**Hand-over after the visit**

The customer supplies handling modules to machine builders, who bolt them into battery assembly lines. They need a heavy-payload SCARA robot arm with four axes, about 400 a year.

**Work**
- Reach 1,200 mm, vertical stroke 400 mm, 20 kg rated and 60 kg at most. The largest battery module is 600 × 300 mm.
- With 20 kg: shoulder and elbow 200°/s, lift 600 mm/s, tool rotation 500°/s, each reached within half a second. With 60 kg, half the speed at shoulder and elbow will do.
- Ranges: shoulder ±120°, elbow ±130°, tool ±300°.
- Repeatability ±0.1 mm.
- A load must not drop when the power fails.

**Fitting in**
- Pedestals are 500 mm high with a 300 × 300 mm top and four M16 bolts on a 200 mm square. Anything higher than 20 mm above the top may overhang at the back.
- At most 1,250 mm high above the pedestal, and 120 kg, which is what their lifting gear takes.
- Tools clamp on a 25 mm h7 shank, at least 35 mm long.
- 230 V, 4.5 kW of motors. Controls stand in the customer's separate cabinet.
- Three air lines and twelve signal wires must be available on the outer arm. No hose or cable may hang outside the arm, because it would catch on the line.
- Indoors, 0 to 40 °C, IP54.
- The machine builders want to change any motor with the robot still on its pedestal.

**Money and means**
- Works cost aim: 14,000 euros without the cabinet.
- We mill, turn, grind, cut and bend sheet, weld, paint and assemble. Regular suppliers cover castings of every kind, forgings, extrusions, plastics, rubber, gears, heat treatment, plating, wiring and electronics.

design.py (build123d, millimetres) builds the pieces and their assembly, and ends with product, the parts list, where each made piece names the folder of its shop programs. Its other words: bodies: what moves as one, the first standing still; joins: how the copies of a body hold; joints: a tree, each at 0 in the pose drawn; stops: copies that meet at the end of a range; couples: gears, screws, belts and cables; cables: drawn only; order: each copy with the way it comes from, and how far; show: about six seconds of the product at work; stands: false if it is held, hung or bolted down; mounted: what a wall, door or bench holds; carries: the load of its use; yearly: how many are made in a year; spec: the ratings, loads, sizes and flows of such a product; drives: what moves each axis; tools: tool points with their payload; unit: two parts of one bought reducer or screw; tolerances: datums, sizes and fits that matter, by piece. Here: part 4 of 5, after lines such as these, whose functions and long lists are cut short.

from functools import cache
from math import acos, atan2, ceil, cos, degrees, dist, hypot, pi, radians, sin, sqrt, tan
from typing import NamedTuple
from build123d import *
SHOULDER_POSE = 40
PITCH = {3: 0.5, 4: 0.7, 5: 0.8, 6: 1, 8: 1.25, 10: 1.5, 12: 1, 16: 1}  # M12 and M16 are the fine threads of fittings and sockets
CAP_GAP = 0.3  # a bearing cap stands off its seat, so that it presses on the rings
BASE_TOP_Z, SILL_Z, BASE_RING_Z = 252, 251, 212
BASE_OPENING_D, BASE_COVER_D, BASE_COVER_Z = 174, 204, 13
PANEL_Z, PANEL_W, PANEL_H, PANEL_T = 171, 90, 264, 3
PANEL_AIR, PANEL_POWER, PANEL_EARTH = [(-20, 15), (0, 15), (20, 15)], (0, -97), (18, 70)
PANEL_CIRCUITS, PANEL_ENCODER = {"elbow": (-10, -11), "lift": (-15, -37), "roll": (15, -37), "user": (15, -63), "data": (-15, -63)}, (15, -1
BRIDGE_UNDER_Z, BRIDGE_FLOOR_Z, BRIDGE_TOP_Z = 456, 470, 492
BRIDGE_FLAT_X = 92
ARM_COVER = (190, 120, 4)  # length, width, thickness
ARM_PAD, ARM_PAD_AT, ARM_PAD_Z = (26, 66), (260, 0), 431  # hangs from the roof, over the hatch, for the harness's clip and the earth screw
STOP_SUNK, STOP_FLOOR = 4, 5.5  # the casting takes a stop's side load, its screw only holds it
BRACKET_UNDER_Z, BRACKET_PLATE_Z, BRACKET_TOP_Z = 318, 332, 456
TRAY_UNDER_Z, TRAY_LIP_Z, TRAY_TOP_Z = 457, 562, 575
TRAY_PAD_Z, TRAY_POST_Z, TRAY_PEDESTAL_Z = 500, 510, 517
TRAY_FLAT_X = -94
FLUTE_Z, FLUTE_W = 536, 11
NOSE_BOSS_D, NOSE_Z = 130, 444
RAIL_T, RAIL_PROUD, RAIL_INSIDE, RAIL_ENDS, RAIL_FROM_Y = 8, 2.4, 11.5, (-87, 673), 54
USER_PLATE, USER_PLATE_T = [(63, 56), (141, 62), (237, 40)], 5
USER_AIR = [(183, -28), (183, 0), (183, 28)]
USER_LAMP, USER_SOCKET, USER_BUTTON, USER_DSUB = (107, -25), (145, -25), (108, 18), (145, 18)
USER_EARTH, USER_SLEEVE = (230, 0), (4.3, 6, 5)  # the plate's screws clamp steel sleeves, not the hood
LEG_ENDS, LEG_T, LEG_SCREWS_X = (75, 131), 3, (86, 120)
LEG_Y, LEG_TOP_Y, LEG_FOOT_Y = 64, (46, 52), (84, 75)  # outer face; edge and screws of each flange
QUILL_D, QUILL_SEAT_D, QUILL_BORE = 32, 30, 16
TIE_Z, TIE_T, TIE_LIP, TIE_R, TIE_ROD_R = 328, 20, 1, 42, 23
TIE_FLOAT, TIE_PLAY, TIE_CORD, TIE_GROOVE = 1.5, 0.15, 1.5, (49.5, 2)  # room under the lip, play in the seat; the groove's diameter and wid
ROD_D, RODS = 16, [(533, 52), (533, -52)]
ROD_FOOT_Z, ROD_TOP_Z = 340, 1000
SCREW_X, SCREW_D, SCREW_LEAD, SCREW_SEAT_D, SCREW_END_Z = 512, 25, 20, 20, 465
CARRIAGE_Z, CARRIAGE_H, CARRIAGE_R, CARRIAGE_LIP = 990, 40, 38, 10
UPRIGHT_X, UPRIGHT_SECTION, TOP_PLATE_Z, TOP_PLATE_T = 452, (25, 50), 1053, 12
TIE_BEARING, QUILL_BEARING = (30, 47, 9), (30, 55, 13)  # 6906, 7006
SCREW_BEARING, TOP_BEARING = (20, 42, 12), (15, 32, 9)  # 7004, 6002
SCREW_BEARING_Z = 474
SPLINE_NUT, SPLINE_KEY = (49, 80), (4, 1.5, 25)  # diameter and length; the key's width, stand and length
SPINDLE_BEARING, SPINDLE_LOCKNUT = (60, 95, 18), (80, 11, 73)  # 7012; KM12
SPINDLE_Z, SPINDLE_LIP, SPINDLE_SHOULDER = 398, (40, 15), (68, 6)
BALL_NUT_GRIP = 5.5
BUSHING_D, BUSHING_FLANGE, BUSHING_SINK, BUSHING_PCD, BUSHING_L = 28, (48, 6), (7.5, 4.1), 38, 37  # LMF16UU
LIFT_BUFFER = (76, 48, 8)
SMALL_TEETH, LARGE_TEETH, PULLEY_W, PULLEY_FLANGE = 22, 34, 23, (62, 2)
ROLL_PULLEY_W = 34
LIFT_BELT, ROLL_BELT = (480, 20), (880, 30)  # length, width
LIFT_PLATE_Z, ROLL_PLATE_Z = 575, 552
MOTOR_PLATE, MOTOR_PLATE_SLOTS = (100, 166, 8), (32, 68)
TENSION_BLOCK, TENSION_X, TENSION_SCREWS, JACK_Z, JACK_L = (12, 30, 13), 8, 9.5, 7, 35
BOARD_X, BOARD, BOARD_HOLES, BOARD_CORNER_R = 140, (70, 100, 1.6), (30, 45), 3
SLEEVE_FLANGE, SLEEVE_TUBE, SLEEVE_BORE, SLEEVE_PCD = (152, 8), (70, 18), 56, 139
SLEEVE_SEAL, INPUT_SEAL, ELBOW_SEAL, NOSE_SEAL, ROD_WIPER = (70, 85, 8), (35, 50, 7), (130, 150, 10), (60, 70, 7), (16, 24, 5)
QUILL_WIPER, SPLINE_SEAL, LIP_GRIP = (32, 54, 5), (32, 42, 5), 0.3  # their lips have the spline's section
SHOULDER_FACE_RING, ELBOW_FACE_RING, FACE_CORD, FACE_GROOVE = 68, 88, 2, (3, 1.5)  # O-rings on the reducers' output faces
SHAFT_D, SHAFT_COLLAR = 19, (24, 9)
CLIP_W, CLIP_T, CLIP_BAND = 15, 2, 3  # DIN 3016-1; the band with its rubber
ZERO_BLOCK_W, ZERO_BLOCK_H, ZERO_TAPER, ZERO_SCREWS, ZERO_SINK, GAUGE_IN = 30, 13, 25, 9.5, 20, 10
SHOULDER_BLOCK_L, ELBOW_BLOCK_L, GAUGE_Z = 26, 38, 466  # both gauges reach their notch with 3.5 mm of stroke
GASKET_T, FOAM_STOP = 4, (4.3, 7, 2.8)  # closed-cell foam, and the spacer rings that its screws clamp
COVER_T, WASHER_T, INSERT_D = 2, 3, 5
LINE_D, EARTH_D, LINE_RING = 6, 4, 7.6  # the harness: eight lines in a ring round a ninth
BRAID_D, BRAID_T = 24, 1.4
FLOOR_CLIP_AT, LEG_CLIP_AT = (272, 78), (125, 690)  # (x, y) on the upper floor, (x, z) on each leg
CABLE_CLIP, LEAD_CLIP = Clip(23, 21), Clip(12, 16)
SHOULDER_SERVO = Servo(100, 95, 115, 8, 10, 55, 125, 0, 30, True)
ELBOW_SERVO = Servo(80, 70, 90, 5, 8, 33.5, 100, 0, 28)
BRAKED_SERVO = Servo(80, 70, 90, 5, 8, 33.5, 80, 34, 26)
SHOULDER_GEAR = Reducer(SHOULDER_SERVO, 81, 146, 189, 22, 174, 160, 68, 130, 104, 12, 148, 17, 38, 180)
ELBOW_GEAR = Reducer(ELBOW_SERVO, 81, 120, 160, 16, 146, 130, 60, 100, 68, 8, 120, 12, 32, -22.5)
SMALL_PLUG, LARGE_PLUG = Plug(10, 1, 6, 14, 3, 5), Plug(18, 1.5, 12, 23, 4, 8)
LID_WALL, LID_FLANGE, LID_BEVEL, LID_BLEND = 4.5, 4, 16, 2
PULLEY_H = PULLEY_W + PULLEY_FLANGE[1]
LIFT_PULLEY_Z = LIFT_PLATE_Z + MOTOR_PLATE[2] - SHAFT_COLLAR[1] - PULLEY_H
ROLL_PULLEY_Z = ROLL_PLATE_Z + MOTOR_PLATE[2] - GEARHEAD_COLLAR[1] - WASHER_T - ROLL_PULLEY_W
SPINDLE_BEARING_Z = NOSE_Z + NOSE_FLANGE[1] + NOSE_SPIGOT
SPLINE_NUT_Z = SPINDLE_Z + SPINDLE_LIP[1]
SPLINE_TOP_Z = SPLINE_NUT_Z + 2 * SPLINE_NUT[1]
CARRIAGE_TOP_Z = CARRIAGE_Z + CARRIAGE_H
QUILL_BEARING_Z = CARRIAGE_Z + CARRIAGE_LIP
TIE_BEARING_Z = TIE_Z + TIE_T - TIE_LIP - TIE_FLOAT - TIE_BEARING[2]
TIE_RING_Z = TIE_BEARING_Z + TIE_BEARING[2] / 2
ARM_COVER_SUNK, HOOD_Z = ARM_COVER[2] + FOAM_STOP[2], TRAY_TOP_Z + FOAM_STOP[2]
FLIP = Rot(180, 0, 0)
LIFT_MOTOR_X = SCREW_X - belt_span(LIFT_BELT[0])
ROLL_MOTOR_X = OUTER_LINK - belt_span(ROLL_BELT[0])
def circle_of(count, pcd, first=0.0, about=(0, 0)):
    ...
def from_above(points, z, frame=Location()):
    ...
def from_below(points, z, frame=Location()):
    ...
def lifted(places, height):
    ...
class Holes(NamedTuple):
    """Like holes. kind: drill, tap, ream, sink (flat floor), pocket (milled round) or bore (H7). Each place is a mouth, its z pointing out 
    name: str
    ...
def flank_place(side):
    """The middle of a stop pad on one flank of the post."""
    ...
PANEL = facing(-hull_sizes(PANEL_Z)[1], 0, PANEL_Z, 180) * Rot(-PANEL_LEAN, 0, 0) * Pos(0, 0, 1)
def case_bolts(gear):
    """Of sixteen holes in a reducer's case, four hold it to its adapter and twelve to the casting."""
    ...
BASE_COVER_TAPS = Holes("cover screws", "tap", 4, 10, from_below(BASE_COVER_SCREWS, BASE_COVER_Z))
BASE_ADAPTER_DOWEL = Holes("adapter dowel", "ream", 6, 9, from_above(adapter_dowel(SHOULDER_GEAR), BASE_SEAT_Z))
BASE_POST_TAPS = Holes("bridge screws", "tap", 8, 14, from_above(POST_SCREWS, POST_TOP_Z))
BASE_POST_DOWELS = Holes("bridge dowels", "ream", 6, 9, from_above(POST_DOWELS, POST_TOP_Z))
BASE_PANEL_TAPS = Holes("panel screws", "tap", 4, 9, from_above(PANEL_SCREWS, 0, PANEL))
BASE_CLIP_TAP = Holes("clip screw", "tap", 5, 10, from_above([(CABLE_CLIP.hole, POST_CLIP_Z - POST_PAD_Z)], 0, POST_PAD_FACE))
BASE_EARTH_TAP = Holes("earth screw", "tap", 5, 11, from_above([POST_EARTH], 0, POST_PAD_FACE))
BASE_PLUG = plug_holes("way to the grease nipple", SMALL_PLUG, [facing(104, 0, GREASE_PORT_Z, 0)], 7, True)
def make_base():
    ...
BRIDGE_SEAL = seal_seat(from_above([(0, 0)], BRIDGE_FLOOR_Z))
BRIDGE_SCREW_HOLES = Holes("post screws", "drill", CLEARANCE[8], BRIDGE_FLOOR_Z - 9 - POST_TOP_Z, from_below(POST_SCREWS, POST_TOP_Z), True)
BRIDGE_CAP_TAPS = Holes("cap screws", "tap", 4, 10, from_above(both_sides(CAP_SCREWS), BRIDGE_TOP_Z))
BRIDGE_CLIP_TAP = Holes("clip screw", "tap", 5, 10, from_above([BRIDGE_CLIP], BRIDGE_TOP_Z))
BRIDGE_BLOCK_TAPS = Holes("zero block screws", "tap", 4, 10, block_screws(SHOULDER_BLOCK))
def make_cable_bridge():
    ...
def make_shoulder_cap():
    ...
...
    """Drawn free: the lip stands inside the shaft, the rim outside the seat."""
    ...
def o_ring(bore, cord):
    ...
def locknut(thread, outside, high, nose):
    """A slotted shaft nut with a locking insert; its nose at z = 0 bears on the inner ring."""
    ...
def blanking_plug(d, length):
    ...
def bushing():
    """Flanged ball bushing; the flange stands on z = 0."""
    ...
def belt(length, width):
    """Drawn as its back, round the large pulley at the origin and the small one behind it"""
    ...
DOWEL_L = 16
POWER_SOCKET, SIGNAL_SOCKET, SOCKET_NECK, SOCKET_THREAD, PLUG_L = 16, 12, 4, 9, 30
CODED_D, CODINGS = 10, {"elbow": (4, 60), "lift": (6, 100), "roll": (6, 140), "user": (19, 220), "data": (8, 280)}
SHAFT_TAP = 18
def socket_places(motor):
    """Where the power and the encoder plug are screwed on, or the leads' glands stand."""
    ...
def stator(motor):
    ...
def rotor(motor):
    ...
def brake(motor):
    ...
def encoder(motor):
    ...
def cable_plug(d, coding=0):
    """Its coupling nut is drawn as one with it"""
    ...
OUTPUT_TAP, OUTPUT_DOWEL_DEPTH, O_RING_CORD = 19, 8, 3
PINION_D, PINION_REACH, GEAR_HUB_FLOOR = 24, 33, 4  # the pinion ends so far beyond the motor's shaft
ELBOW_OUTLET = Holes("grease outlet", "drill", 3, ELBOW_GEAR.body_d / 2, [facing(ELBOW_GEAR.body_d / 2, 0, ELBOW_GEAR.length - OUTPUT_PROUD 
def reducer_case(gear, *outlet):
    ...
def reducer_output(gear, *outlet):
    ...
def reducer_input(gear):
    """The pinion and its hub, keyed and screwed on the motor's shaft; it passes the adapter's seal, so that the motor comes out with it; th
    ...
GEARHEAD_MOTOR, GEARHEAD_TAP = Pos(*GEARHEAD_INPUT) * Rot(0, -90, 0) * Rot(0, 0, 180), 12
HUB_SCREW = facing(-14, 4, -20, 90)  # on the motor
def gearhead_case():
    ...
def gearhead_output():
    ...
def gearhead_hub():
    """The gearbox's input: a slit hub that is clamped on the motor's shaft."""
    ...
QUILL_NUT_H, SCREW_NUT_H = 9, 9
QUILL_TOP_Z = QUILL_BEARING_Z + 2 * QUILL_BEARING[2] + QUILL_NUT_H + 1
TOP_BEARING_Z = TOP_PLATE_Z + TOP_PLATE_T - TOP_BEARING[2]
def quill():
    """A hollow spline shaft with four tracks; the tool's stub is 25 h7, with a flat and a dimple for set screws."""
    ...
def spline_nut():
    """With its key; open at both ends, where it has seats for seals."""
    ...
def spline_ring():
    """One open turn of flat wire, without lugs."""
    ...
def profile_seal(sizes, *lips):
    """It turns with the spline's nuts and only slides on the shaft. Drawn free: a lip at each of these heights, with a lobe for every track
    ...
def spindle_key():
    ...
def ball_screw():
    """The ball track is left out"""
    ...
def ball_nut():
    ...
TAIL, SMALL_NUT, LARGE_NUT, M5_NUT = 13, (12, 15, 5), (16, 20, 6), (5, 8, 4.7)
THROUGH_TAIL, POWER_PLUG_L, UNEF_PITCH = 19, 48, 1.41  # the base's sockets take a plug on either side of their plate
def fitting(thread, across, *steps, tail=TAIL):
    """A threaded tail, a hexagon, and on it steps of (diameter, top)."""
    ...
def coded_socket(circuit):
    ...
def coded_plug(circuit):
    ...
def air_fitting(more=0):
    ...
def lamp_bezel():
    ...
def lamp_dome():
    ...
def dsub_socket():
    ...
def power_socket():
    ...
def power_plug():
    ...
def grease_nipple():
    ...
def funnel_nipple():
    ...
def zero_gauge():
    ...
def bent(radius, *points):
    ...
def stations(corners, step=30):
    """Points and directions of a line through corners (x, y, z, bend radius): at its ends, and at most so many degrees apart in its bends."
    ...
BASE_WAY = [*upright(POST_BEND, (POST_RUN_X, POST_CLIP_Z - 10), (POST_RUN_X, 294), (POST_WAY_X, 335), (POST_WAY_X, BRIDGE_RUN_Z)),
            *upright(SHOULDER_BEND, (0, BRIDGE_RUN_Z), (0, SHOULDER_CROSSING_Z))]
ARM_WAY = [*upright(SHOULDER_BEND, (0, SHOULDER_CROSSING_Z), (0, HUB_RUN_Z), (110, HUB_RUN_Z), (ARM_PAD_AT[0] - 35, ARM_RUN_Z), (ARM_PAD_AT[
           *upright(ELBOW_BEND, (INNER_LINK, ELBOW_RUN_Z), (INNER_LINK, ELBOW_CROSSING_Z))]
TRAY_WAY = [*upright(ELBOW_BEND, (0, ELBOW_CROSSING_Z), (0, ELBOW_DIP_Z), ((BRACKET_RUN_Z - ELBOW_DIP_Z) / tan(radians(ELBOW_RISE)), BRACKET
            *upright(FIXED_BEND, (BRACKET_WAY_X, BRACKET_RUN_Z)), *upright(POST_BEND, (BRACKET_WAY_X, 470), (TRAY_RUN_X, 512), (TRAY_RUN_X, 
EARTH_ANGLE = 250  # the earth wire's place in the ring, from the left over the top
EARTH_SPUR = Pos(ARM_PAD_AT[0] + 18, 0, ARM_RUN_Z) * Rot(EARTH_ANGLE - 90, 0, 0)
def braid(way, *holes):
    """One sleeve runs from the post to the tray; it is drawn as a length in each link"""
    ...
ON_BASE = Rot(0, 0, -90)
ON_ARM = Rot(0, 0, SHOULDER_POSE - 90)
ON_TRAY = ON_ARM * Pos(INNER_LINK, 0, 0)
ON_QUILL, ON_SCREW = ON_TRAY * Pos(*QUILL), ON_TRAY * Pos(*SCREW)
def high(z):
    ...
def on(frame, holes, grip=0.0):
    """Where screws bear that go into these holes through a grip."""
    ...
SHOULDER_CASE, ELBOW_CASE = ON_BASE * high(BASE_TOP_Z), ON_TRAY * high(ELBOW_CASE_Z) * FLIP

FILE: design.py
SHOULDER_OUTPUT, ELBOW_OUTPUT = ON_ARM * high(BASE_TOP_Z), ELBOW_CASE
SHOULDER_ADAPTER, ELBOW_ADAPTER = SHOULDER_CASE * high(-SHOULDER_GEAR.adapter), ELBOW_CASE * high(-ELBOW_GEAR.adapter)
SHOULDER_MOTOR, ELBOW_MOTOR = SHOULDER_ADAPTER * motor_seat(SHOULDER_GEAR), ELBOW_ADAPTER * motor_seat(ELBOW_GEAR)
LIFT_PLATE, ROLL_PLATE = ON_TRAY * Pos(LIFT_MOTOR_X, 0, LIFT_PLATE_Z), ON_TRAY * Pos(ROLL_MOTOR_X, 0, ROLL_PLATE_Z)
LIFT_MOTOR, GEARHEAD = LIFT_PLATE * high(MOTOR_PLATE[2]) * Rot(0, 0, 90), ROLL_PLATE * high(MOTOR_PLATE[2])
ROLL_MOTOR = GEARHEAD * GEARHEAD_MOTOR
MOTORS = [(SHOULDER_MOTOR, SHOULDER_SERVO), (ELBOW_MOTOR, ELBOW_SERVO), (LIFT_MOTOR, BRAKED_SERVO), (ROLL_MOTOR, BRAKED_SERVO)]
(POWER_GLAND, *POWER_PLUGS), (SIGNAL_GLAND, *SIGNAL_PLUGS) = ([frame * socket_places(motor)[k] for frame, motor in MOTORS] for k in (0, 1))
SMALL_PULLEYS = [LIFT_MOTOR * high(-SHAFT_COLLAR[1] - PULLEY_H), ROLL_PLATE * high(ROLL_PULLEY_Z - ROLL_PLATE_Z)]
SLEEVES = on(ON_ARM, ARM_SLEEVE_SEATS, -SLEEVE_FLANGE[1])
STOPS = on(ON_ARM, ARM_STOP_TAPS)
CARRIAGE, TIE_PLATE, NOSE = (ON_QUILL * high(z) for z in (CARRIAGE_Z, TIE_Z, NOSE_Z))
TOP_PLATE = ON_TRAY * Pos(UPRIGHT_X, 0, TOP_PLATE_Z)
CAP, COVER = ON_BASE * high(BRIDGE_TOP_Z), ON_TRAY * high(BRACKET_UNDER_Z) * Rot(0, 180, 0)
REAR_PLATE = ON_BASE * PANEL * high(FOAM_STOP[2])
REAR_FACE, USER_FACE = REAR_PLATE * high(PANEL_T), ON_TRAY * USER_PANEL
HATCH_COVER = ON_ARM * ARM_HATCH * high(-ARM_COVER[2])
CABLE_STAND = ON_TRAY * Pos(*STAND_AT, TRAY_POST_Z)
CLIPS = [on(frame, holes)[0] * Rot(0, 0, turn) for frame, holes, turn in (
    (ON_BASE, BASE_CLIP_TAP, -90), (ON_ARM, ARM_CLIP_TAP, 180), (ON_TRAY, BRACKET_CLIP_TAP, 180), (ON_BASE, BRIDGE_CLIP_TAP, 0), (CABLE_STAND, STAND_HOLES[1], -90))]
LEAD_CLIPS = [on(ON_TRAY, TRAY_CLIP_TAP)[0] * Rot(0, 0, 180), *(ON_TRAY * leg_clip_place(side) * Rot(0, 0, -90 * side) for side in (1, -1))]
LEG_NUTS = [place * high(-LEG_T) * FLIP for place in LEAD_CLIPS[1:]]
SMALL_PLUGS, LARGE_PLUGS = on(ON_BASE, BASE_PLUG[0]) + on(ON_ARM, ARM_ELBOW_PLUG[0]), on(ON_ARM, ARM_SHOULDER_PLUGS[0])
NIPPLES = [NOSE * NIPPLE, ELBOW_ADAPTER * ELBOW_NIPPLE]
ZERO_BLOCKS = [ON_BASE * Pos(BRIDGE_FLAT_X, 0, GAUGE_Z - ZERO_BLOCK_H / 2), ON_TRAY * Pos(TRAY_FLAT_X, 0, GAUGE_Z - ZERO_BLOCK_H / 2) * Rot(0, 0, 180)]
ENCODER_BOARD = ON_TRAY * Pos(BOARD_X, 0, TRAY_POST_Z)
PLATE_WASHERS, USER_WASHERS = on(ON_TRAY, TRAY_PLATE_TAPS, MOTOR_PLATE[2]), on(ON_TRAY, HOOD_PLATE_HOLES)
# An output's dowel is pressed to the floor of its hole in the reducer
OUTPUT_DOWELS = [ON_ARM * place for place in lifted(ARM_DOWEL_SLOTS, OUTPUT_DOWEL_DEPTH - DOWEL_L)]
DOWELS = [*on(ON_BASE, BASE_POST_DOWELS, -9), *OUTPUT_DOWELS, *lifted([*on(ON_TRAY, TRAY_DOWELS), *from_above(END_DOWELS, 0, TOP_PLATE), *on(ON_TRAY, TRAY_BRACKET_DOWELS),
                                                                      *on(ON_TRAY, TRAY_HOOD_DOWELS), *on(ON_TRAY, TRAY_ADAPTER_DOWEL), *on(ON_BASE, BASE_ADAPTER_DOWEL)], -9)]
WASHER, SMALL_WASHER, LUG = (8.4, 16, 1.6), (4.3, 9, 0.8), (5.3, 10, 1)
# Under each earth lug a serrated washer bites into the bare metal and locks the screw
EARTH_POINTS = [REAR_PLATE * Pos(*PANEL_EARTH) * FLIP, *on(ON_TRAY, TRAY_EARTH_TAP), *on(ON_ARM, ARM_EARTH_TAP), *on(ON_BASE, BASE_EARTH_TAP), *from_below([USER_EARTH], -USER_PLATE_T, USER_FACE)]
EARTH_LUGS, EARTH_SCREWS = lifted(EARTH_POINTS, LUG[2]), lifted(EARTH_POINTS, 2 * LUG[2])
TENSIONERS = [place for frame in (LIFT_PLATE, ROLL_PLATE) for place in from_above(TENSION_SEATS, MOTOR_PLATE[2], frame)]
JACK_NUTS = [frame * TENSION_BLOCK_TAP.places[0] for frame in TENSIONERS]
JACK_BOLTS = lifted(JACK_NUTS, JACK_L - (MOTOR_PLATE_SLOTS[0] - SCREW_HEADS["ISO4762"][8][0] / 2 - TENSION_X + TENSION_BLOCK[0] / 2))
FOAM_STOPS = [on(ON_BASE, BASE_COVER_TAPS), on(ON_BASE, BASE_PANEL_TAPS), on(ON_ARM, ARM_COVER_TAPS), from_above(HOOD_SCREWS, TRAY_TOP_Z, ON_TRAY)]


def behind_plate(*points):
    """Where plugs are screwed on inside the base's plate."""
    return from_below(points, SOCKET_THREAD - THROUGH_TAIL, REAR_FACE)


PANEL_PLUGS = dict(zip(PANEL_CIRCUITS, behind_plate(*PANEL_SOCKETS)))


class Screws(NamedTuple):
    body: str
    d: int
    length: int
    places: list
    standard: str = "ISO4762"


def motor_screws(frame, motor):
    return from_above(motor_bolts(motor), motor.flange, frame)


def gear_screw(frame, motor):
    return from_below([(0, 0)], -motor.shaft - PINION_REACH, frame)


# From M6 up the screws are of class 10.9. They are set with medium threadlocker, but for the earth screws and those of the hood, whose ABS it would crack
SCREWS = {
    "Base cover screw": Screws("base", 4, 12, on(ON_BASE, BASE_COVER_TAPS, FOAM_STOP[2] + COVER_T), "ISO7380"),
    "Shoulder motor screw": Screws("base", 8, 25, motor_screws(*MOTORS[0])),
    "Input gear screw": Screws("shoulder rotor", 6, 45, gear_screw(*MOTORS[0])),
    "Shoulder adapter screw": Screws("base", 8, 35, from_above(case_bolts(SHOULDER_GEAR)[0], SHOULDER_GEAR.flange, SHOULDER_CASE)),
    "Shoulder case bolt": Screws("base", 8, 55, from_above(case_bolts(SHOULDER_GEAR)[1], SHOULDER_GEAR.flange, SHOULDER_CASE)),
    "Power socket screw": Screws("base", 3, 6, from_above(POWER_SCREWS, 3, REAR_FACE)),
    "Base earth screw": Screws("base", 5, 16, EARTH_SCREWS[:1]),
    "Post earth screw": Screws("base", 5, 10, EARTH_SCREWS[3:4]),
    "Connector plate screw": Screws("base", 4, 12, on(ON_BASE, BASE_PANEL_TAPS, FOAM_STOP[2] + PANEL_T)),
    "Bridge screw": Screws("base", 8, 40, on(ON_BASE, BASE_POST_TAPS, BRIDGE_SCREW_HOLES.depth)),
    "Base clip screw": Screws("base", 5, 10, lifted(CLIPS[:1], CLIP_T)),
    "Bridge clip screw": Screws("base", 5, 10, lifted(CLIPS[3:4], CLIP_T)),
    "Shoulder block screw": Screws("base", 4, 14, on(ON_BASE, BRIDGE_BLOCK_TAPS, SHOULDER_BLOCK_L - ZERO_SINK)),
    "Cap screw": Screws("base", 4, 12, on(ON_BASE, BRIDGE_CAP_TAPS, LID_FLANGE)),
    "Shoulder output bolt": Screws("inner arm", 10, 35, from_above(output_bolts(SHOULDER_GEAR), SHOULDER_HEAD_Z, ON_ARM)),
    "Elbow output bolt": Screws("inner arm", 10, 30, from_below(output_bolts(ELBOW_GEAR, ELBOW), ELBOW_HEAD_Z, ON_ARM)),
    "Shoulder sleeve screw": Screws("inner arm", 5, 12, on(SLEEVES[0], SLEEVE_HOLES[1])),
    "Elbow sleeve screw": Screws("inner arm", 5, 12, on(SLEEVES[1], SLEEVE_HOLES[1])),
    "Arm earth screw": Screws("inner arm", 5, 10, EARTH_SCREWS[2:3]),
    "Stop screw": Screws("inner arm", 8, 20, lifted(STOPS, STOP_FLOOR)),
    "Arm clip screw": Screws("inner arm", 5, 10, lifted(CLIPS[1:2], CLIP_T)),
    "Arm cover screw": Screws("inner arm", 4, 12, on(ON_ARM, ARM_COVER_TAPS, ARM_COVER_SUNK), "ISO7380"),
    "Elbow motor screw": Screws("outer arm", 5, 20, motor_screws(*MOTORS[1])),
    "Elbow gear screw": Screws("elbow rotor", 6, 45, gear_screw(*MOTORS[1])),
    "Elbow adapter screw": Screws("outer arm", 8, 25, from_above(case_bolts(ELBOW_GEAR)[0], ELBOW_GEAR.flange, ELBOW_CASE)),
    "Elbow case bolt": Screws("outer arm", 8, 45, from_above(case_bolts(ELBOW_GEAR)[1], ELBOW_GEAR.flange, ELBOW_CASE)),
    "Nose screw": Screws("outer arm", 4, 14, on(NOSE, NOSE_HOLES[1])),
    "Bushing screw": Screws("outer arm", 4, 10, on(ON_TRAY, TRAY_BUSHING_TAPS, BUSHING_FLANGE[1] - BUSHING_SINK[1])),
    "Screw cap screw": Screws("outer arm", 4, 12, on(ON_TRAY, TRAY_CAP_TAPS, CAP_GAP + BEARING_CAP_T)),
    "Ball nut screw": Screws("carriage", 6, 20, on(CARRIAGE, CARRIAGE_NUT_TAPS, BALL_NUT_GRIP)),
    "Quill cap screw": Screws("carriage", 4, 12, on(CARRIAGE, CARRIAGE_CAP_TAPS, CAP_GAP + BEARING_CAP_T)),
    "Upper rod screw": Screws("carriage", 6, 40, on(CARRIAGE, CARRIAGE_HOLES[5])),
    "Lower rod screw": Screws("carriage", 6, 20, on(TIE_PLATE, TIE_HOLES[-1])),
    "Upright screw": Screws("outer arm", 8, 40, on(ON_TRAY, TRAY_UPRIGHT_SEATS, -TRAY_UPRIGHT_SEATS.depth)),
    "Top plate screw": Screws("outer arm", 8, 25, from_above(END_SCREWS, TOP_PLATE_T, TOP_PLATE)),
    "Lift motor screw": Screws("outer arm", 5, 16, motor_screws(*MOTORS[2])),
    "Gearhead screw": Screws("outer arm", 6, 16, from_below(GEARHEAD_SCREWS, 0, ROLL_PLATE)),
    "Hub screw": Screws("roll rotor", 5, 16, [ROLL_MOTOR * HUB_SCREW]),
    "Roll motor screw": Screws("outer arm", 5, 16, motor_screws(*MOTORS[3])),
    "Lift shaft screw": Screws("lift rotor", 6, 16, from_below([(0, 0)], -WASHER_T, SMALL_PULLEYS[0])),
    "Roll shaft screw": Screws("gearhead shaft", 6, 16, from_below([(0, 0)], -WASHER_T, SMALL_PULLEYS[1])),
    "Motor plate screw": Screws("outer arm", 8, 25, lifted(PLATE_WASHERS, WASHER[2])),
    "Tension block screw": Screws("outer arm", 4, 20, [place for frame in TENSIONERS for place in on(frame, TENSION_BLOCK_SCREWS)]),
    "Board screw": Screws("outer arm", 3, 8, on(ON_TRAY, TRAY_BOARD_TAPS, BOARD[2])),
    "Tray earth screw": Screws("outer arm", 5, 10, EARTH_SCREWS[1:2]),
    "Elbow block screw": Screws("outer arm", 4, 25, on(ON_TRAY, TRAY_BLOCK_TAPS, ELBOW_BLOCK_L - ZERO_SINK)),
    "Bracket screw": Screws("outer arm", 6, 40, on(ON_TRAY, TRAY_BRACKET_TAPS[0], BRACKET_GRIP)),

    "Bracket bolt": Screws("outer arm", 8, 45, on(ON_TRAY, TRAY_BRACKET_TAPS[1], BRACKET_GRIP)),
    "Bracket clip screw": Screws("outer arm", 5, 10, lifted(CLIPS[2:3], CLIP_T)),
    "Stand screw": Screws("outer arm", 4, 12, on(CABLE_STAND, STAND_HOLES[0])),
    "Stand clip screw": Screws("outer arm", 5, 8, lifted(CLIPS[4:], CLIP_T)),
    "Floor clip screw": Screws("outer arm", 5, 10, lifted(LEAD_CLIPS[:1], CLIP_T)),
    "Leg clip screw": Screws("outer arm", 5, 12, lifted(LEAD_CLIPS[1:], CLIP_T)),
    "Bracket cover screw": Screws("outer arm", 4, 10, on(ON_TRAY, BRACKET_COVER_TAPS, LID_FLANGE)),
    "Leg foot screw": Screws("outer arm", 4, 12, on(ON_TRAY, TRAY_LEG_TAPS, LEG_T)),
    "Leg top screw": Screws("outer arm", 4, 8, from_below(LEG_TOP_SCREWS, -LEG_T, ON_TRAY * LEG_TOP)),
    "User earth screw": Screws("outer arm", 5, 6, EARTH_SCREWS[4:], "ISO7380"),
    "User plate screw": Screws("outer arm", 4, 10, lifted(USER_WASHERS, SMALL_WASHER[2])),
    "Hood screw": Screws("outer arm", 4, 50, from_below(HOOD_SCREWS, FLUTE_Z, ON_TRAY)),
}


def screws(name):
    kind = SCREWS[name]
    return [place * screw(kind.standard, kind.d, kind.length) for place in kind.places]


def stacked(frame, z, bearing, shape):
    return [frame * high(z + k * bearing[2]) * shape(bearing) for k in (0, 1)]


if __name__ == "__main__":
    bush = bushing()
    assembly = Compound(children=[
        ON_BASE * make_base(),  # Base-1
        ON_BASE * high(BASE_COVER_Z - FOAM_STOP[2] - COVER_T) * make_base_cover(),  # Base cover-1
        ON_BASE * high(BASE_COVER_Z - FOAM_STOP[2]) * make_base_gasket(),  # Base gasket-1
        *[place * ring(*FOAM_STOP) for places in FOAM_STOPS for place in places],  # Gasket spacer
        ON_BASE * PANEL * make_connector_gasket(),  # Connector gasket-1
        REAR_PLATE * make_connector_plate(),  # Connector plate-1
        REAR_FACE * Pos(*PANEL_POWER) * power_socket(),  # Power socket-1
        behind_plate(PANEL_POWER)[0] * power_plug(),  # Power plug-1
        REAR_FACE * Pos(*PANEL_CIRCUITS["elbow"]) * coded_socket("elbow"),  # Elbow socket-1
        REAR_FACE * Pos(*PANEL_CIRCUITS["lift"]) * coded_socket("lift"),  # Lift socket-1
        REAR_FACE * Pos(*PANEL_CIRCUITS["roll"]) * coded_socket("roll"),  # Roll socket-1
        REAR_FACE * Pos(*PANEL_CIRCUITS["user"]) * coded_socket("user"),  # Signal socket-1
        REAR_FACE * Pos(*PANEL_CIRCUITS["data"]) * coded_socket("data"),  # Data socket-1
        REAR_FACE * Pos(*PANEL_ENCODER) * fitting(SIGNAL_SOCKET, 15, (SIGNAL_SOCKET, 14), tail=THROUGH_TAIL),  # Encoder socket-1
        *[place * air_fitting() for place in from_above(PANEL_AIR, 0, REAR_FACE) + from_above(USER_AIR[::2], 0, USER_FACE)],  # Air fitting
        USER_FACE * Pos(*USER_AIR[1]) * air_fitting(2),  # Large air fitting-1
        *[place * hex_nut(*SMALL_NUT) for place in from_below([*PANEL_AIR, PANEL_ENCODER], 0, REAR_PLATE) + from_below(USER_FITTINGS, -USER_PLATE_T, USER_FACE)],  # Small panel nut
        *[place * hex_nut(*LARGE_NUT) for place in from_below(PANEL_SOCKETS, 0, REAR_PLATE) + from_below([USER_LAMP], -USER_PLATE_T, USER_FACE)],  # Large panel nut
        *[place * ring(*LUG) for place in EARTH_POINTS],  # Serrated washer
        *[place * ring(*LUG) for place in EARTH_LUGS],  # Earth lug
        REAR_FACE * Pos(*PANEL_EARTH) * hex_nut(*M5_NUT),  # Earth nut-1
        *[ON_BASE * flank_place(side) * make_shoulder_buffer() for side in (1, -1)],  # Shoulder buffer
        *[place * screw_plug(SMALL_PLUG) for place in SMALL_PLUGS],  # Small plug
        ON_BASE * make_cable_bridge(),  # Cable bridge-1
        CAP * make_shoulder_cap(),  # Shoulder cap-1
        ZERO_BLOCKS[0] * make_shoulder_zero_block(),  # Shoulder zero block-1
        SHOULDER_ADAPTER * make_shoulder_adapter(),  # Shoulder adapter-1
        SHOULDER_ADAPTER * SHOULDER_NIPPLE * funnel_nipple(),  # Funnel nipple-1
        SHOULDER_MOTOR * stator(SHOULDER_SERVO),  # Shoulder stator-1
        SHOULDER_MOTOR * rotor(SHOULDER_SERVO),  # Shoulder rotor-1
        SHOULDER_MOTOR * encoder(SHOULDER_SERVO),  # Shoulder encoder-1
        SHOULDER_MOTOR * reducer_input(SHOULDER_GEAR),  # Input gear-1
        SHOULDER_CASE * reducer_case(SHOULDER_GEAR),  # Shoulder reducer case-1
        SHOULDER_OUTPUT * reducer_output(SHOULDER_GEAR),  # Shoulder reducer output-1
        SHOULDER_CASE * high(-3) * o_ring(141, O_RING_CORD),  # Shoulder O-ring-1
        ON_ARM * make_inner_arm(),  # Inner arm-1
        ON_ARM * ARM_GROOVES[0][0] * high(FACE_CORD / 2 - FACE_GROOVE[1]) * o_ring(SHOULDER_FACE_RING, FACE_CORD),  # Shoulder face O-ring-1
        ON_ARM * ARM_GROOVES[1][0] * high(FACE_CORD / 2 - FACE_GROOVE[1]) * o_ring(ELBOW_FACE_RING, FACE_CORD),  # Elbow face O-ring-1
        HATCH_COVER * make_arm_cover(),  # Arm cover-1
        HATCH_COVER * high(-FOAM_STOP[2]) * make_arm_gasket(),  # Arm gasket-1
        *[place * screw_plug(LARGE_PLUG) for place in LARGE_PLUGS],  # Large plug
        *[place * make_stop_sleeve() for place in STOPS],  # Stop sleeve
        *[place * make_cable_sleeve() for place in SLEEVES],  # Cable sleeve
        *[place * lip_seal(*SLEEVE_SEAL) for place in on(ON_BASE, BRIDGE_SEAL[0], -SLEEVE_SEAL[2]) + on(ON_TRAY, BRACKET_SEAL[0], -SLEEVE_SEAL[2])],  # Sleeve seal
        *[place * cable_clip(CABLE_CLIP) for place in CLIPS],  # Cable clip
        *[place * cable_clip(LEAD_CLIP) for place in LEAD_CLIPS],  # Lead clip
        *[place * hex_nut(*M5_NUT) for place in LEG_NUTS],  # Leg clip nut
        CABLE_STAND * make_cable_stand(),  # Cable stand-1
        ON_BASE * braid(BASE_WAY),  # Post braid-1
        ON_ARM * braid(ARM_WAY, Holes("earth spur", "drill", EARTH_D + 1, BRAID_D / 2, lifted([EARTH_SPUR], BRAID_D / 2 + 1))),  # Arm braid-1
        ON_TRAY * braid(TRAY_WAY),  # Bracket braid-1
        on(ON_ARM, ARM_SEAL_SEAT)[0] * FLIP * lip_seal(*ELBOW_SEAL),  # Elbow seal-1
        ELBOW_ADAPTER * make_elbow_adapter(),  # Elbow adapter-1
        *[frame * high(SHAFT_COLLAR[1]) * lip_seal(*INPUT_SEAL) for frame in (SHOULDER_ADAPTER, ELBOW_ADAPTER)],  # Input seal
        ELBOW_MOTOR * stator(ELBOW_SERVO),  # Elbow stator-1
        ELBOW_MOTOR * rotor(ELBOW_SERVO),  # Elbow rotor-1
        ELBOW_MOTOR * encoder(ELBOW_SERVO),  # Elbow encoder-1
        ELBOW_MOTOR * reducer_input(ELBOW_GEAR),  # Elbow input gear-1
        ELBOW_CASE * reducer_case(ELBOW_GEAR, ELBOW_OUTLET),  # Elbow reducer case-1
        ELBOW_OUTPUT * reducer_output(ELBOW_GEAR, ELBOW_OUTLET),  # Elbow reducer output-1
        ELBOW_CASE * high(-3) * o_ring(115, O_RING_CORD),  # Elbow O-ring-1
        ON_TRAY * make_tray(),  # Tray-1
        ON_SCREW * high(TRAY_UNDER_Z) * FLIP * blanking_plug(TRAY_SPANNER_ROOM.d, 6),  # Tray plug-1
        ZERO_BLOCKS[1] * make_elbow_zero_block(),  # Elbow zero block-1
        *[frame * Pos(length - GAUGE_IN, 0, ZERO_BLOCK_H) * zero_gauge() for frame, length in zip(ZERO_BLOCKS, (SHOULDER_BLOCK_L, ELBOW_BLOCK_L))],  # Zero gauge
        ON_TRAY * make_elbow_bracket(),  # Elbow bracket-1
        COVER * make_bracket_cover(),  # Bracket cover-1
        NOSE * make_quill_nose(),  # Quill nose-1
        *[place * grease_nipple() for place in NIPPLES],  # Grease nipple
        *[NOSE * place * lip_seal(*NOSE_SEAL) for place in (high(-NOSE_H), high(NOSE_FLOOR) * FLIP)],  # Nose seal
        ON_QUILL * high(SPINDLE_Z) * profile_seal(QUILL_WIPER, 0, QUILL_WIPER[2] - 1),  # Quill wiper-1
        ON_QUILL * high(SPLINE_TOP_Z - SPLINE_SEAL[2]) * profile_seal(SPLINE_SEAL, SPLINE_SEAL[2] - 1),  # Spline seal-1
        ON_QUILL * make_spindle(),  # Spindle-1
        *[ON_QUILL * high(SPLINE_NUT_Z + k * SPLINE_NUT[1]) * spline_nut() for k in (0, 1)],  # Spline nut
        ON_QUILL * high(SPLINE_TOP_Z) * spline_ring(),  # Spline ring-1
        *stacked(ON_QUILL, SPINDLE_BEARING_Z, SPINDLE_BEARING, inner_ring),  # Spindle bearing inner
        *stacked(ON_QUILL, SPINDLE_BEARING_Z, SPINDLE_BEARING, outer_ring),  # Spindle bearing outer
        ON_QUILL * high(SPINDLE_SEAT_Z) * make_spindle_spacer(),  # Spindle spacer-1
        ON_QUILL * SPINDLE_KEY_SEAT * spindle_key(),  # Spindle key-1
        ON_QUILL * high(ROLL_NUT_Z) * locknut(SPINDLE_D, *SPINDLE_LOCKNUT),  # Spindle locknut-1
        ON_QUILL * quill(),  # Quill-1
        ON_QUILL * high(QUILL_TOP_Z) * blanking_plug(QUILL_BORE, 8),  # Quill plug-1
        ON_QUILL * high(ROLL_PULLEY_Z) * Rot(0, 0, 180) * make_roll_pulley(),  # Roll pulley-1
        *[place * make_quill_collar() for place in (ON_QUILL * high(TIE_BEARING_Z + TIE_BEARING[2]), ON_QUILL * high(QUILL_BEARING_Z) * FLIP)],  # Quill collar
        *[place * locknut(QUILL_SEAT_D, 45, QUILL_NUT_H, 35) for place in (ON_QUILL * high(TIE_BEARING_Z) * FLIP, ON_QUILL * high(QUILL_BEARING_Z + 2 * QUILL_BEARING[2]))],  # Quill locknut
        TIE_PLATE * make_tie_plate(),  # Tie plate-1
        ON_QUILL * high(TIE_RING_Z) * o_ring(TIE_BEARING[1], TIE_CORD),  # Tie O-ring-1
        ON_QUILL * high(TIE_BEARING_Z) * inner_ring(TIE_BEARING),  # Tie bearing inner-1
        ON_QUILL * high(TIE_BEARING_Z) * outer_ring(TIE_BEARING),  # Tie bearing outer-1
        *[place * make_guide_rod() for place in from_above(RODS, ROD_FOOT_Z, ON_TRAY)],  # Guide rod
        *[place * bush for place in from_above(RODS, TRAY_PAD_Z, ON_TRAY)],  # Rod bushing
        *[place * lip_seal(*ROD_WIPER) for place in on(ON_TRAY, TRAY_WIPER_SEATS, -ROD_WIPER[2])],  # Rod wiper
        CARRIAGE * make_carriage(),  # Carriage-1
        *stacked(ON_QUILL, QUILL_BEARING_Z, QUILL_BEARING, inner_ring),  # Quill bearing inner
        *stacked(ON_QUILL, QUILL_BEARING_Z, QUILL_BEARING, outer_ring),  # Quill bearing outer
        ON_QUILL * high(CARRIAGE_TOP_Z + CAP_GAP) * make_quill_bearing_cap(),  # Quill bearing cap-1
        ON_SCREW * high(TOP_PLATE_Z - LIFT_BUFFER[2]) * make_lift_buffer(),  # Lift buffer-1
        *[place * bumper() for place in on(ON_TRAY, TRAY_BUMPER_TAPS)],  # Lift bumper
        ON_SCREW * ball_screw(),  # Ball screw-1
        ON_SCREW * high(CARRIAGE_TOP_Z) * ball_nut(),  # Ball nut-1
        *stacked(ON_SCREW, SCREW_BEARING_Z, SCREW_BEARING, inner_ring),  # Screw bearing inner
        *stacked(ON_SCREW, SCREW_BEARING_Z, SCREW_BEARING, outer_ring),  # Screw bearing outer
        ON_SCREW * high(TRAY_PAD_Z + CAP_GAP) * make_screw_bearing_cap(),  # Screw bearing cap-1
        ON_SCREW * high(SCREW_BEARING_Z) * FLIP * locknut(SCREW_SEAT_D, 32, SCREW_NUT_H, 26),  # Screw locknut-1
        ON_SCREW * high(SPACER_Z) * make_screw_spacer(),  # Screw spacer-1
        ON_SCREW * high(LIFT_PULLEY_Z) * make_lift_pulley(),  # Lift pulley-1
        ON_TRAY * Pos(UPRIGHT_X, 0, TRAY_PAD_Z) * make_upright(),  # Upright-1
        TOP_PLATE * make_top_plate(),  # Top plate-1
        ON_SCREW * high(TOP_BEARING_Z) * inner_ring(TOP_BEARING),  # Top bearing inner-1
        ON_SCREW * high(TOP_BEARING_Z) * outer_ring(TOP_BEARING),  # Top bearing outer-1
        *[place * dowel() for place in DOWELS],  # Dowel
        LIFT_PLATE * make_motor_plate(),  # Motor plate-1
        ROLL_PLATE * make_gearhead_plate(),  # Gearhead plate-1
        *[place * ring(*WASHER) for place in PLATE_WASHERS],  # Plate washer
        *[place * make_tension_block() for place in TENSIONERS],  # Tension block
        *[place * hex_bolt(JACK_L) for place in JACK_BOLTS],  # Jack bolt
        *[place * hex_nut(*M5_NUT) for place in JACK_NUTS],  # Jack nut
        *[place * stator(BRAKED_SERVO) for place in (LIFT_MOTOR, ROLL_MOTOR)],  # Quill stator
        *[place * rotor(BRAKED_SERVO) for place in (LIFT_MOTOR, ROLL_MOTOR)],  # Quill rotor
        *[place * brake(BRAKED_SERVO) for place in (LIFT_MOTOR, ROLL_MOTOR)],  # Quill brake
        *[place * encoder(BRAKED_SERVO) for place in (LIFT_MOTOR, ROLL_MOTOR)],  # Quill encoder
        GEARHEAD * gearhead_case(),  # Gearhead case-1
        GEARHEAD * gearhead_output(),  # Gearhead shaft-1
        ROLL_MOTOR * gearhead_hub(),  # Gearhead hub-1
        SMALL_PULLEYS[0] * make_motor_pulley(),  # Motor pulley-1

        SMALL_PULLEYS[1] * make_gearhead_pulley(),  # Gearhead pulley-1
        SMALL_PULLEYS[1] * high(ROLL_PULLEY_W) * make_pulley_flange(),  # Pulley flange-1
        *[place * high(-WASHER_T) * make_pulley_washer() for place in SMALL_PULLEYS],  # Pulley washer
        ON_SCREW * high(LIFT_PULLEY_Z + (PULLEY_W - LIFT_BELT[1]) / 2) * belt(*LIFT_BELT),  # Lift belt-1
        ON_QUILL * high(ROLL_PULLEY_Z + (ROLL_PULLEY_W - ROLL_BELT[1]) / 2) * belt(*ROLL_BELT),  # Roll belt-1
        POWER_PLUGS[0] * cable_plug(POWER_SOCKET),  # Elbow motor plug-1
        *[place * cable_plug(POWER_SOCKET) for place in POWER_PLUGS[1:]],  # Motor plug
        PANEL_PLUGS["elbow"] * coded_plug("elbow"),  # Elbow plug-1
        PANEL_PLUGS["lift"] * coded_plug("lift"),  # Lift plug-1
        PANEL_PLUGS["roll"] * coded_plug("roll"),  # Roll plug-1
        PANEL_PLUGS["user"] * coded_plug("user"),  # Signal plug-1
        PANEL_PLUGS["data"] * coded_plug("data"),  # Data plug-1
        *[place * cable_plug(SIGNAL_SOCKET) for place in SIGNAL_PLUGS + behind_plate(PANEL_ENCODER)],  # Encoder plug
        ENCODER_BOARD * make_encoder_board(),  # Encoder board-1
        ON_TRAY * high(TRAY_TOP_Z) * make_hood_gasket(),  # Hood gasket-1
        ON_TRAY * make_hood(),  # Hood-1
        *[ON_TRAY * place * make_hood_rail() for place in (high(HOOD_Z), high(HOOD_Z + RAIL_T) * FLIP)],  # Hood rail
        *[place * ring(4, INSERT_D, RAIL_T, -1) for place in from_above(HOOD_SCREWS, HOOD_Z + RAIL_T, ON_TRAY)],  # Hood insert
        ON_TRAY * make_left_leg(),  # Left leg-1
        ON_TRAY * make_right_leg(),  # Right leg-1
        USER_FACE * high(-USER_PLATE_T) * make_user_plate(),  # User plate-1
        USER_FACE * make_user_gasket(),  # User gasket-1
        *[place * ring(*USER_SLEEVE) for place in lifted(USER_WASHERS, -USER_SLEEVE[2])],  # User sleeve
        *[place * ring(*SMALL_WASHER) for place in USER_WASHERS],  # User washer
        USER_FACE * Pos(*USER_LAMP) * lamp_bezel(),  # Lamp bezel-1
        USER_FACE * Pos(*USER_LAMP) * lamp_dome(),  # Lamp-1
        USER_FACE * Pos(*USER_BUTTON) * fitting(12, 14, (10, 20)),  # Brake button-1
        USER_FACE * Pos(*USER_SOCKET) * fitting(12, 15, (12, 19)),  # Bus socket-1
        USER_FACE * Pos(*USER_DSUB) * dsub_socket(),  # User socket-1
        *[place * jack_post() for place in from_above(DSUB_SCREWS, 2, USER_FACE)],  # Jack post
        *screws("Base cover screw"),  # Base cover screw
        *screws("Shoulder motor screw"),  # Shoulder motor screw
        *screws("Input gear screw"),  # Input gear screw
        *screws("Shoulder adapter screw"),  # Shoulder adapter screw
        *screws("Shoulder case bolt"),  # Shoulder case bolt
        *screws("Power socket screw"),  # Power socket screw
        *screws("Base earth screw"),  # Base earth screw
        *screws("Post earth screw"),  # Post earth screw
        *screws("Connector plate screw"),  # Connector plate screw
        *screws("Bridge screw"),  # Bridge screw
        *screws("Base clip screw"),  # Base clip screw
        *screws("Bridge clip screw"),  # Bridge clip screw
        *screws("Shoulder block screw"),  # Shoulder block screw
        *screws("Cap screw"),  # Cap screw
        *screws("Shoulder output bolt"),  # Shoulder output bolt
        *screws("Elbow output bolt"),  # Elbow output bolt
        *screws("Shoulder sleeve screw"),  # Shoulder sleeve screw
        *screws("Elbow sleeve screw"),  # Elbow sleeve screw
        *screws("Arm earth screw"),  # Arm earth screw
        *screws("Stop screw"),  # Stop screw
        *screws("Arm clip screw"),  # Arm clip screw
        *screws("Arm cover screw"),  # Arm cover screw
        *screws("Elbow motor screw"),  # Elbow motor screw
        *screws("Elbow gear screw"),  # Elbow gear screw
        *screws("Elbow adapter screw"),  # Elbow adapter screw
        *screws("Elbow case bolt"),  # Elbow case bolt
        *screws("Nose screw"),  # Nose screw
        *screws("Bushing screw"),  # Bushing screw
        *screws("Screw cap screw"),  # Screw cap screw
        *screws("Ball nut screw"),  # Ball nut screw
        *screws("Quill cap screw"),  # Quill cap screw
        *screws("Upper rod screw"),  # Upper rod screw
        *screws("Lower rod screw"),  # Lower rod screw
        *screws("Upright screw"),  # Upright screw
        *screws("Top plate screw"),  # Top plate screw
        *screws("Lift motor screw"),  # Lift motor screw
        *screws("Gearhead screw"),  # Gearhead screw
        *screws("Hub screw"),  # Hub screw
        *screws("Roll motor screw"),  # Roll motor screw
        *screws("Lift shaft screw"),  # Lift shaft screw
        *screws("Roll shaft screw"),  # Roll shaft screw
        *screws("Motor plate screw"),  # Motor plate screw
        *screws("Tension block screw"),  # Tension block screw
        *screws("Board screw"),  # Board screw
        *screws("Tray earth screw"),  # Tray earth screw
        *screws("Elbow block screw"),  # Elbow block screw
        *screws("Bracket screw"),  # Bracket screw
        *screws("Bracket bolt"),  # Bracket bolt
        *screws("Bracket clip screw"),  # Bracket clip screw
        *screws("Stand screw"),  # Stand screw
        *screws("Stand clip screw"),  # Stand clip screw
        *screws("Floor clip screw"),  # Floor clip screw
        *screws("Leg clip screw"),  # Leg clip screw
        *screws("Bracket cover screw"),  # Bracket cover screw
        *screws("Leg foot screw"),  # Leg foot screw
        *screws("Leg top screw"),  # Leg top screw
        *screws("User earth screw"),  # User earth screw
        *screws("User plate screw"),  # User plate screw
        *screws("Hood screw"),  # Hood screw
    ])


# ---- The harness
def along(body, frame, marks):
    return [[body, [round(v, 2) for v in (frame * Pos(point)).position], [round(v, 4) for v in (Rot(*frame.orientation) * Pos(way)).position]] for point, way in marks]


def beside(way, angle, turn=0):
    """The stations of the line at this angle in the harness's ring, or without one of its middle line. The lines are drawn without their twist"""
    if angle is None:
        return stations(way)
    left, a = Vector(0, 1, 0), radians(angle + turn)
    return [(point + (left * cos(a) + heading.cross(left) * sin(a)) * LINE_RING, heading) for point, heading in stations(way)]


def seen_from(frame, place, out=0.0):
    """The point so far out along a place's z, in this frame."""
    return tuple((frame.inverse() * place * high(out)).position)


POWER, SIGNAL, USER, HOSE, EARTH = "orange rubber", "grey rubber", "black rubber", "blue plastic", "green plastic"
BAY_Z = 240


def lead(d, finish, body, frame, *points):
    """A lead within one body, bent to three diameters."""
    return {"d": d, "finish": finish, "through": along(body, frame, stations(bent(3 * d, *points)))}


def trunk_line(d, finish, angle, start, rise_from, rise_to, *end):
    """From its start in the base into the sleeve, through both joints at its angle in the ring, up to a height in the tray and on through the points of its end."""
    base, arm, tray = beside(BASE_WAY, angle, -SHOULDER_POSE), beside(ARM_WAY, angle), beside(TRAY_WAY, angle)
    first, last = tuple(base[0][0]), tuple(tray[-1][0])
    base, tray = stations(bent(3 * d, *start, (*first[:2], rise_from), first)) + base[1:], tray[:-1] + stations(bent(3 * d, last, (*last[:2], rise_to), *end))
    return {"d": d, "finish": finish, "through": along("base", ON_BASE, base) + along("inner arm", ON_ARM, arm[1:]) + along("outer arm", ON_TRAY, tray[1:])}


def panel_line(finish, angle, point, bay, *end, length=THROUGH_TAIL - SOCKET_THREAD + PLUG_L):
    """A line of the harness from behind the base's plate, where it hangs in a bay, so that the plate can be drawn off and unplugged."""
    start = from_below([point], -length, REAR_FACE)[0]
    return trunk_line(LINE_D, finish, angle, [seen_from(ON_BASE, start, out) for out in (0, bay)], BAY_Z, *end)


def into(plug, run, length=PLUG_L, frame=ON_TRAY):
    return [seen_from(frame, plug, length + run), seen_from(frame, plug, length)]


def under_plate(point, z):
    """Up to a fitting's tail from the height z."""
    tail = from_below([point], -TAIL, USER_FACE)[0]
    return into(tail, seen_from(ON_TRAY, tail)[2] - z, 0)


def from_board(plug, z):
    x, y = BOARD_PLUGS[plug]
    return [(BOARD_X + x, y, TRAY_POST_Z + BOARD[2]), (BOARD_X + x, y, z)]


def at_lug(k, frame, x=0.0, y=0.0):
    return seen_from(frame, EARTH_LUGS[k] * Pos(x, y, LUG[2] + 1))


def up_leg(side, angle, low, top):
    """Through a leg's clip, as one of its three lines."""
    x, y = circle_of(1, LINE_D / cos(pi / 6), angle, (LEG_CLIP_AT[0] + LEAD_CLIP.hole, side * (LEG_Y + LEAD_CLIP.rise)))[0]
    return [(x, y, low), (x, y, top)]


def along_floor(side, start, end):
    """Through the clip on the upper floor, as one of its two lines."""
    return [(x, FLOOR_CLIP_AT[1] + LEAD_CLIP.hole + side * LINE_D / 2, TRAY_POST_Z + LEAD_CLIP.rise) for x in (start, end)]


def hose(k, angle, clip_angle, higher):
    return panel_line(HOSE, angle, PANEL_AIR[k], 30, 560 - higher, *up_leg(-1, clip_angle, 625 - higher, 748 + higher), *under_plate(USER_AIR[2 - k], 748 + higher), length=TAIL)


# The lines that cross the joints are thin-walled ETFE torsion cables, for 360 degrees a metre and moving bends of 7.5 diameters. Five clips squeeze their sleeve and leave
# 0.48 m free for the shoulder's swing and 0.53 m for the elbow's: 280 degrees a metre at most. In the tray three small clips hold the long leads, and the board's plugs latch.
# Rails, all from the controller through the base's plate; every line ends behind it in a plug that fits no other socket:
#   motor power  3 x 230 V from the four amplifiers, each with its own earth core
#                shoulder 11 A (33 peak): 4 x 4 mm2, 12 across, on the 46 A power socket
#                elbow 6 A (18 peak): 4 x 1 mm2; lift and roll 4.5 A (13.5 peak): 4 x 0.75 mm2 and a brake pair; each on a 20 A socket. The roll's cable doesn't reach the lift's motor
#   brakes       24 V 0.5 A each from the controller's two brake outputs, in the lift and roll motor cables
#   logic        24 V 0.3 A in the data cable to the encoder board, which makes 5 V 0.5 A for the outer arm's three encoders and passes 24 V to the lamp
#   shoulder encoder  5 V 0.1 A and its bus, straight from the encoder socket
#   user         19 x 0.2 mm2 for 24 V, 3 A in all: fifteen to the D-sub socket, four on to the bus socket
# All four encoders report position and winding temperature on the RS-485 bus. The brake button is an input of the controller, which frees the lift's brake only with the drives off.
# The pendant's two-channel stop button ramps all axes to rest (stop category 1), and then cuts the amplifiers and the brake outputs. Without power, relays short the
# windings of all four motors, which brakes them: with its brake freed, the lift sinks with 60 kg at about 20 mm/s.
# Earth: the controller's 4 mm2 wire goes on the stud of the base's plate, and from there to the base; one unbroken wire runs on to the tray, with a crimped spur to the inner arm;
# a last one bonds the user plate. The castings that are bolted to these have bare joint faces.
CABLES = [
    lead(12, POWER, "base", ON_BASE, seen_from(ON_BASE, POWER_GLAND, SOCKET_THREAD), (-141, 0, 109), (-141, 0, 182), (-68, 22, 182), (-68, 22, 60),
         *into(behind_plate(PANEL_POWER)[0], 40, POWER_PLUG_L, ON_BASE)),
    lead(5, SIGNAL, "base", ON_BASE, seen_from(ON_BASE, SIGNAL_GLAND, SOCKET_THREAD), (-85, 0, 74), (-85, -45, 74), (-85, -45, 190), (-150, -42, 190), (-185, -38, 155),
         *into(behind_plate(PANEL_ENCODER)[0], 16, frame=ON_BASE)),
    panel_line(POWER, None, PANEL_CIRCUITS["elbow"], 34, into(POWER_PLUGS[0], 0)[0][2], *into(POWER_PLUGS[0], 30)),
    panel_line(POWER, 23, PANEL_CIRCUITS["lift"], 54, 576, *along_floor(-1, 197, 322), *into(POWER_PLUGS[1], 22)),
    panel_line(POWER, 211, PANEL_CIRCUITS["roll"], 54, 584, *into(POWER_PLUGS[2], 24)),
    panel_line(SIGNAL, 337, PANEL_CIRCUITS["data"], 78, 590, *from_board("data", 590)[::-1]),
    panel_line(USER, 290, PANEL_CIRCUITS["user"], 72, 606, *up_leg(1, 0, 640, 745), *under_plate(USER_DSUB, 745)),
    hose(0, 70, 112, -4), hose(1, 117, 232, 4), hose(2, 164, 352, -4),
    lead(EARTH_D, EARTH, "base", ON_BASE, at_lug(0, ON_BASE, 0, 5), (-228, -26, 203), (-194, -30, 203), at_lug(3, ON_BASE, 2, -5)),
    trunk_line(EARTH_D, EARTH, EARTH_ANGLE, [at_lug(3, ON_BASE, -4, 1)], 254, 604, (206, -43, 604), at_lug(1, ON_TRAY, -2, 5)),
    lead(EARTH_D, EARTH, "inner arm", ON_ARM, *(seen_from(ON_ARM, ON_ARM * EARTH_SPUR, out) for out in (LINE_RING, 28)), (ARM_PAD_AT[0] + 12, -38, 398), at_lug(2, ON_ARM, 4, 3)),
    lead(EARTH_D, EARTH, "outer arm", ON_TRAY, at_lug(1, ON_TRAY, -5), (188, -48, 513), (188, -51, 700), (228, -48, 778), at_lug(4, ON_TRAY, 0, 5)),
    lead(LINE_D, SIGNAL, "outer arm", ON_TRAY, *from_board("elbow", into(SIGNAL_PLUGS[0], 0)[0][2]), *into(SIGNAL_PLUGS[0], 22)),
    lead(LINE_D, SIGNAL, "outer arm", ON_TRAY, *from_board("lift", 542), *along_floor(1, 182, 302), *into(SIGNAL_PLUGS[1], 22)),
    lead(LINE_D, SIGNAL, "outer arm", ON_TRAY, *from_board("roll", 560), *into(SIGNAL_PLUGS[2], 48)),
    lead(LINE_D, USER, "outer arm", ON_TRAY, *from_board("lamp", 545), *up_leg(1, 120, 575, 753), (139, 40, 753), *under_plate(USER_LAMP, 753)),
    lead(LINE_D, USER, "outer arm", ON_TRAY, *from_board("button", 580), *up_leg(1, 240, 615, 738), (139, 38, 738), *under_plate(USER_BUTTON, 738)),
    lead(4, USER, "outer arm", ON_TRAY, *under_plate((USER_DSUB[0], USER_DSUB[1] - 10), 766)[::-1], *under_plate(USER_SOCKET, 766)),
]


# ---- The product
WHITE, ORANGE, BLUE, BARE, BRIGHT = "#e4e4e2 paint", "#ff5800 plastic", "#5b9db8 rubber", "aluminium", "steel"
UP, DOWN = [0, 0, 1], [0, 0, -1]


def spot(place):
    return [round(v, 3) for v in place.position]


def out_of(place):
    return [round(v, 5) for v in Plane(place).z_dir]


def thread(male, d, place, start, end, pitch=None):
    return {"male": male, "d": d, "pitch": pitch or PITCH[d], "from": spot(place * high(start)), "to": spot(place * high(end))}


def made(name, material, finish, **more):
    return {name: {"folder": name.lower().replace(" ", "_"), "material": material, "finish": finish, **more}}


def bought(name, finish, grams=None, threads=(), material=None):
    return {"bought": name, "finish": finish, **({"grams": grams} if grams else {}), **({"threads": list(threads)} if threads else {}), **({"material": material} if material else {})}


def servo_pieces(prefix, name, motor, grams):
    power, signal = ([] if motor.leads else [thread(True, d, place, 0, SOCKET_THREAD)] for d, place in zip((POWER_SOCKET, SIGNAL_SOCKET), socket_places(motor)))
    pieces = {f"{prefix} stator": bought(name, "black paint", grams[0], power),
              f"{prefix} rotor": bought(name, BRIGHT, grams[1], [thread(False, 6, FLIP, motor.shaft, motor.shaft - SHAFT_TAP)]),
              f"{prefix} encoder": bought(name, "black plastic", grams[2], signal)}
    return pieces | ({f"{prefix} brake": bought(name, "dark grey paint", grams[3])} if motor.brake else {})


def output_threads(gear):
    return [thread(False, 10, place, 0, -OUTPUT_TAP) for place in from_above(output_bolts(gear), gear.length)]


def tail_thread(d, tail=TAIL, pitch=None):
    return [thread(True, d, Location(), 0, -tail, pitch)]


def plug_thread(d, pitch=None):
    return [thread(False, d, Location(), 0, SOCKET_THREAD + 1, pitch)]


def numbered(name, *numbers):
    return [f"{name}-{k}" for k in numbers]


def each(name, count=None):
    return numbered(name, *range(1, (count or len(SCREWS[name].places)) + 1))


def one(*names):
    return [f"{name}-1" for name in names]


def put(copies, way=UP, travel=60):
    return {"put": copies if isinstance(copies, list) else [copies], "from": way, "travel": travel}


def drive(name, *numbers):
    kind = SCREWS[name]
    return put(numbered(name, *numbers) or each(name), out_of(kind.places[0]), kind.length + 5)


def group(name, *steps):
    return {"group": name, "steps": [{"put": steps[0]}, *steps[1:]]}


def plug_in(k):
    return [put(MOTOR_PLUGS[k], out_of(POWER_PLUGS[k]), 12), put(f"Encoder plug-{k + 1}", out_of(SIGNAL_PLUGS[k]), 12)]


def earth(k, name):
    return [put(f"{piece}-{k + 1}", out_of(EARTH_POINTS[k]), 10) for piece in ("Serrated washer", "Earth lug")] + [drive(name)]


def clip(k, name):
    return [put(f"Cable clip-{k + 1}", out_of(CLIPS[k]), 20), drive(name)]


def leg_clip(k):
    way = out_of(LEAD_CLIPS[k])
    return [put(f"Lead clip-{k + 1}", way, 15), put(f"Leg clip screw-{k}", way, 17), put(f"Leg clip nut-{k}", out_of(LEG_NUTS[k - 1]), 10)]


def bearing_pair(name, way, travel):
    return [put([f"{name} bearing inner-{k}", f"{name} bearing outer-{k}"], way, travel) for k in (1, 2)]


def fit_tensioner(k):
    name, way = f"tensioner {k + 1}", out_of(JACK_NUTS[k])
    return [group(name, [f"Jack bolt-{k + 1}"], put(f"Jack nut-{k + 1}", [-v for v in way], JACK_L), put(f"Tension block-{k + 1}", [-v for v in way], JACK_L)), put(f"@{name}", UP, 20)]


def quill_servo(k):
    return [f"Quill {part}-{k}" for part in ("stator", "rotor", "brake", "encoder")]


def hinge(name, carrier, moves, place, swing=None, axis=UP):
    return {"name": name, "type": "hinge", "on": carrier, "moves": moves, "at": spot(place), "axis": axis, **({"range": swing} if swing else {})}


# With 60 kg at full reach the main bearings carry 1310 and 560 N m at rest, and 2090 and 950 N m at the lift's 1 g; a stall at its peak force gives 4050 and 1930 N m
SHOULDER_REDUCER = "cycloidal reducer size 80, 81:1, 784 N m, with an output seal and main bearings for 2150 N m, 4300 momentary"
ELBOW_REDUCER = "cycloidal reducer size 42, 81:1, 412 N m, with main bearings for 1660 N m, 3320 momentary"
GEARBOX = "right-angle planetary gearbox 90, 20:1, 120 N m, with output bearings for 4000 N"
BALL_SCREW, BALL_SPLINE = "ball screw 25 x 20", "ball spline 32 with two open nuts, for 1100 N m of tilt in tandem"
CODED = dict(zip(("Elbow", "Lift", "Roll", "Signal", "Data"), CODINGS))
LAMP = "LED indicator lamp 24 V 0.5 W"
QUILL_THREAD_Z = QUILL_BEARING_Z + 2 * QUILL_BEARING[2]
# The aluminium castings are solution treated and aged (T6) before they are machined
PIECES = {
    **made("Base", "aluminium A356", WHITE), **made("Cable bridge", "aluminium A356", WHITE), **made("Shoulder cap", "aluminium A356", WHITE),
    **made("Inner arm", "aluminium A356", WHITE), **made("Tray", "aluminium A356", WHITE), **made("Elbow bracket", "aluminium A356", WHITE),
    **made("Bracket cover", "aluminium A356", WHITE), **made("Hood", "ABS V0", ORANGE), **made("Hood rail", "ABS V0", ORANGE),
    **made("Shoulder adapter", "aluminium 6061-T6", BARE), **made("Elbow adapter", "aluminium 6061-T6", BARE), **made("Cable sleeve", "aluminium 6061-T6", "dark grey aluminium"),
    **made("Quill nose", "aluminium 6061-T6", WHITE), **made("Quill collar", "stainless steel 303", BRIGHT), **made("Quill bearing cap", "aluminium 6061-T6", BARE),
    **made("Screw bearing cap", "aluminium 6061-T6", BARE), **made("Screw spacer", "steel C45", "blackened steel"), **made("Stop sleeve", "free-cutting steel 11SMnPb30", "zinc steel"),
    **made("Guide rod", "bearing steel 100Cr6", "chrome"), **made("Motor pulley", "aluminium 7075-T6", BARE), **made("Lift pulley", "aluminium 7075-T6", BARE),
    **made("Roll pulley", "aluminium 7075-T6", BARE), **made("Carriage", "aluminium 6061-T6", BARE), **made("Tie plate", "steel C45", "chrome"),
    **made("Upright", "aluminium 6061-T6", BARE), **made("Top plate", "aluminium 6061-T6", BARE), **made("Shoulder zero block", "aluminium 6061-T6", WHITE),
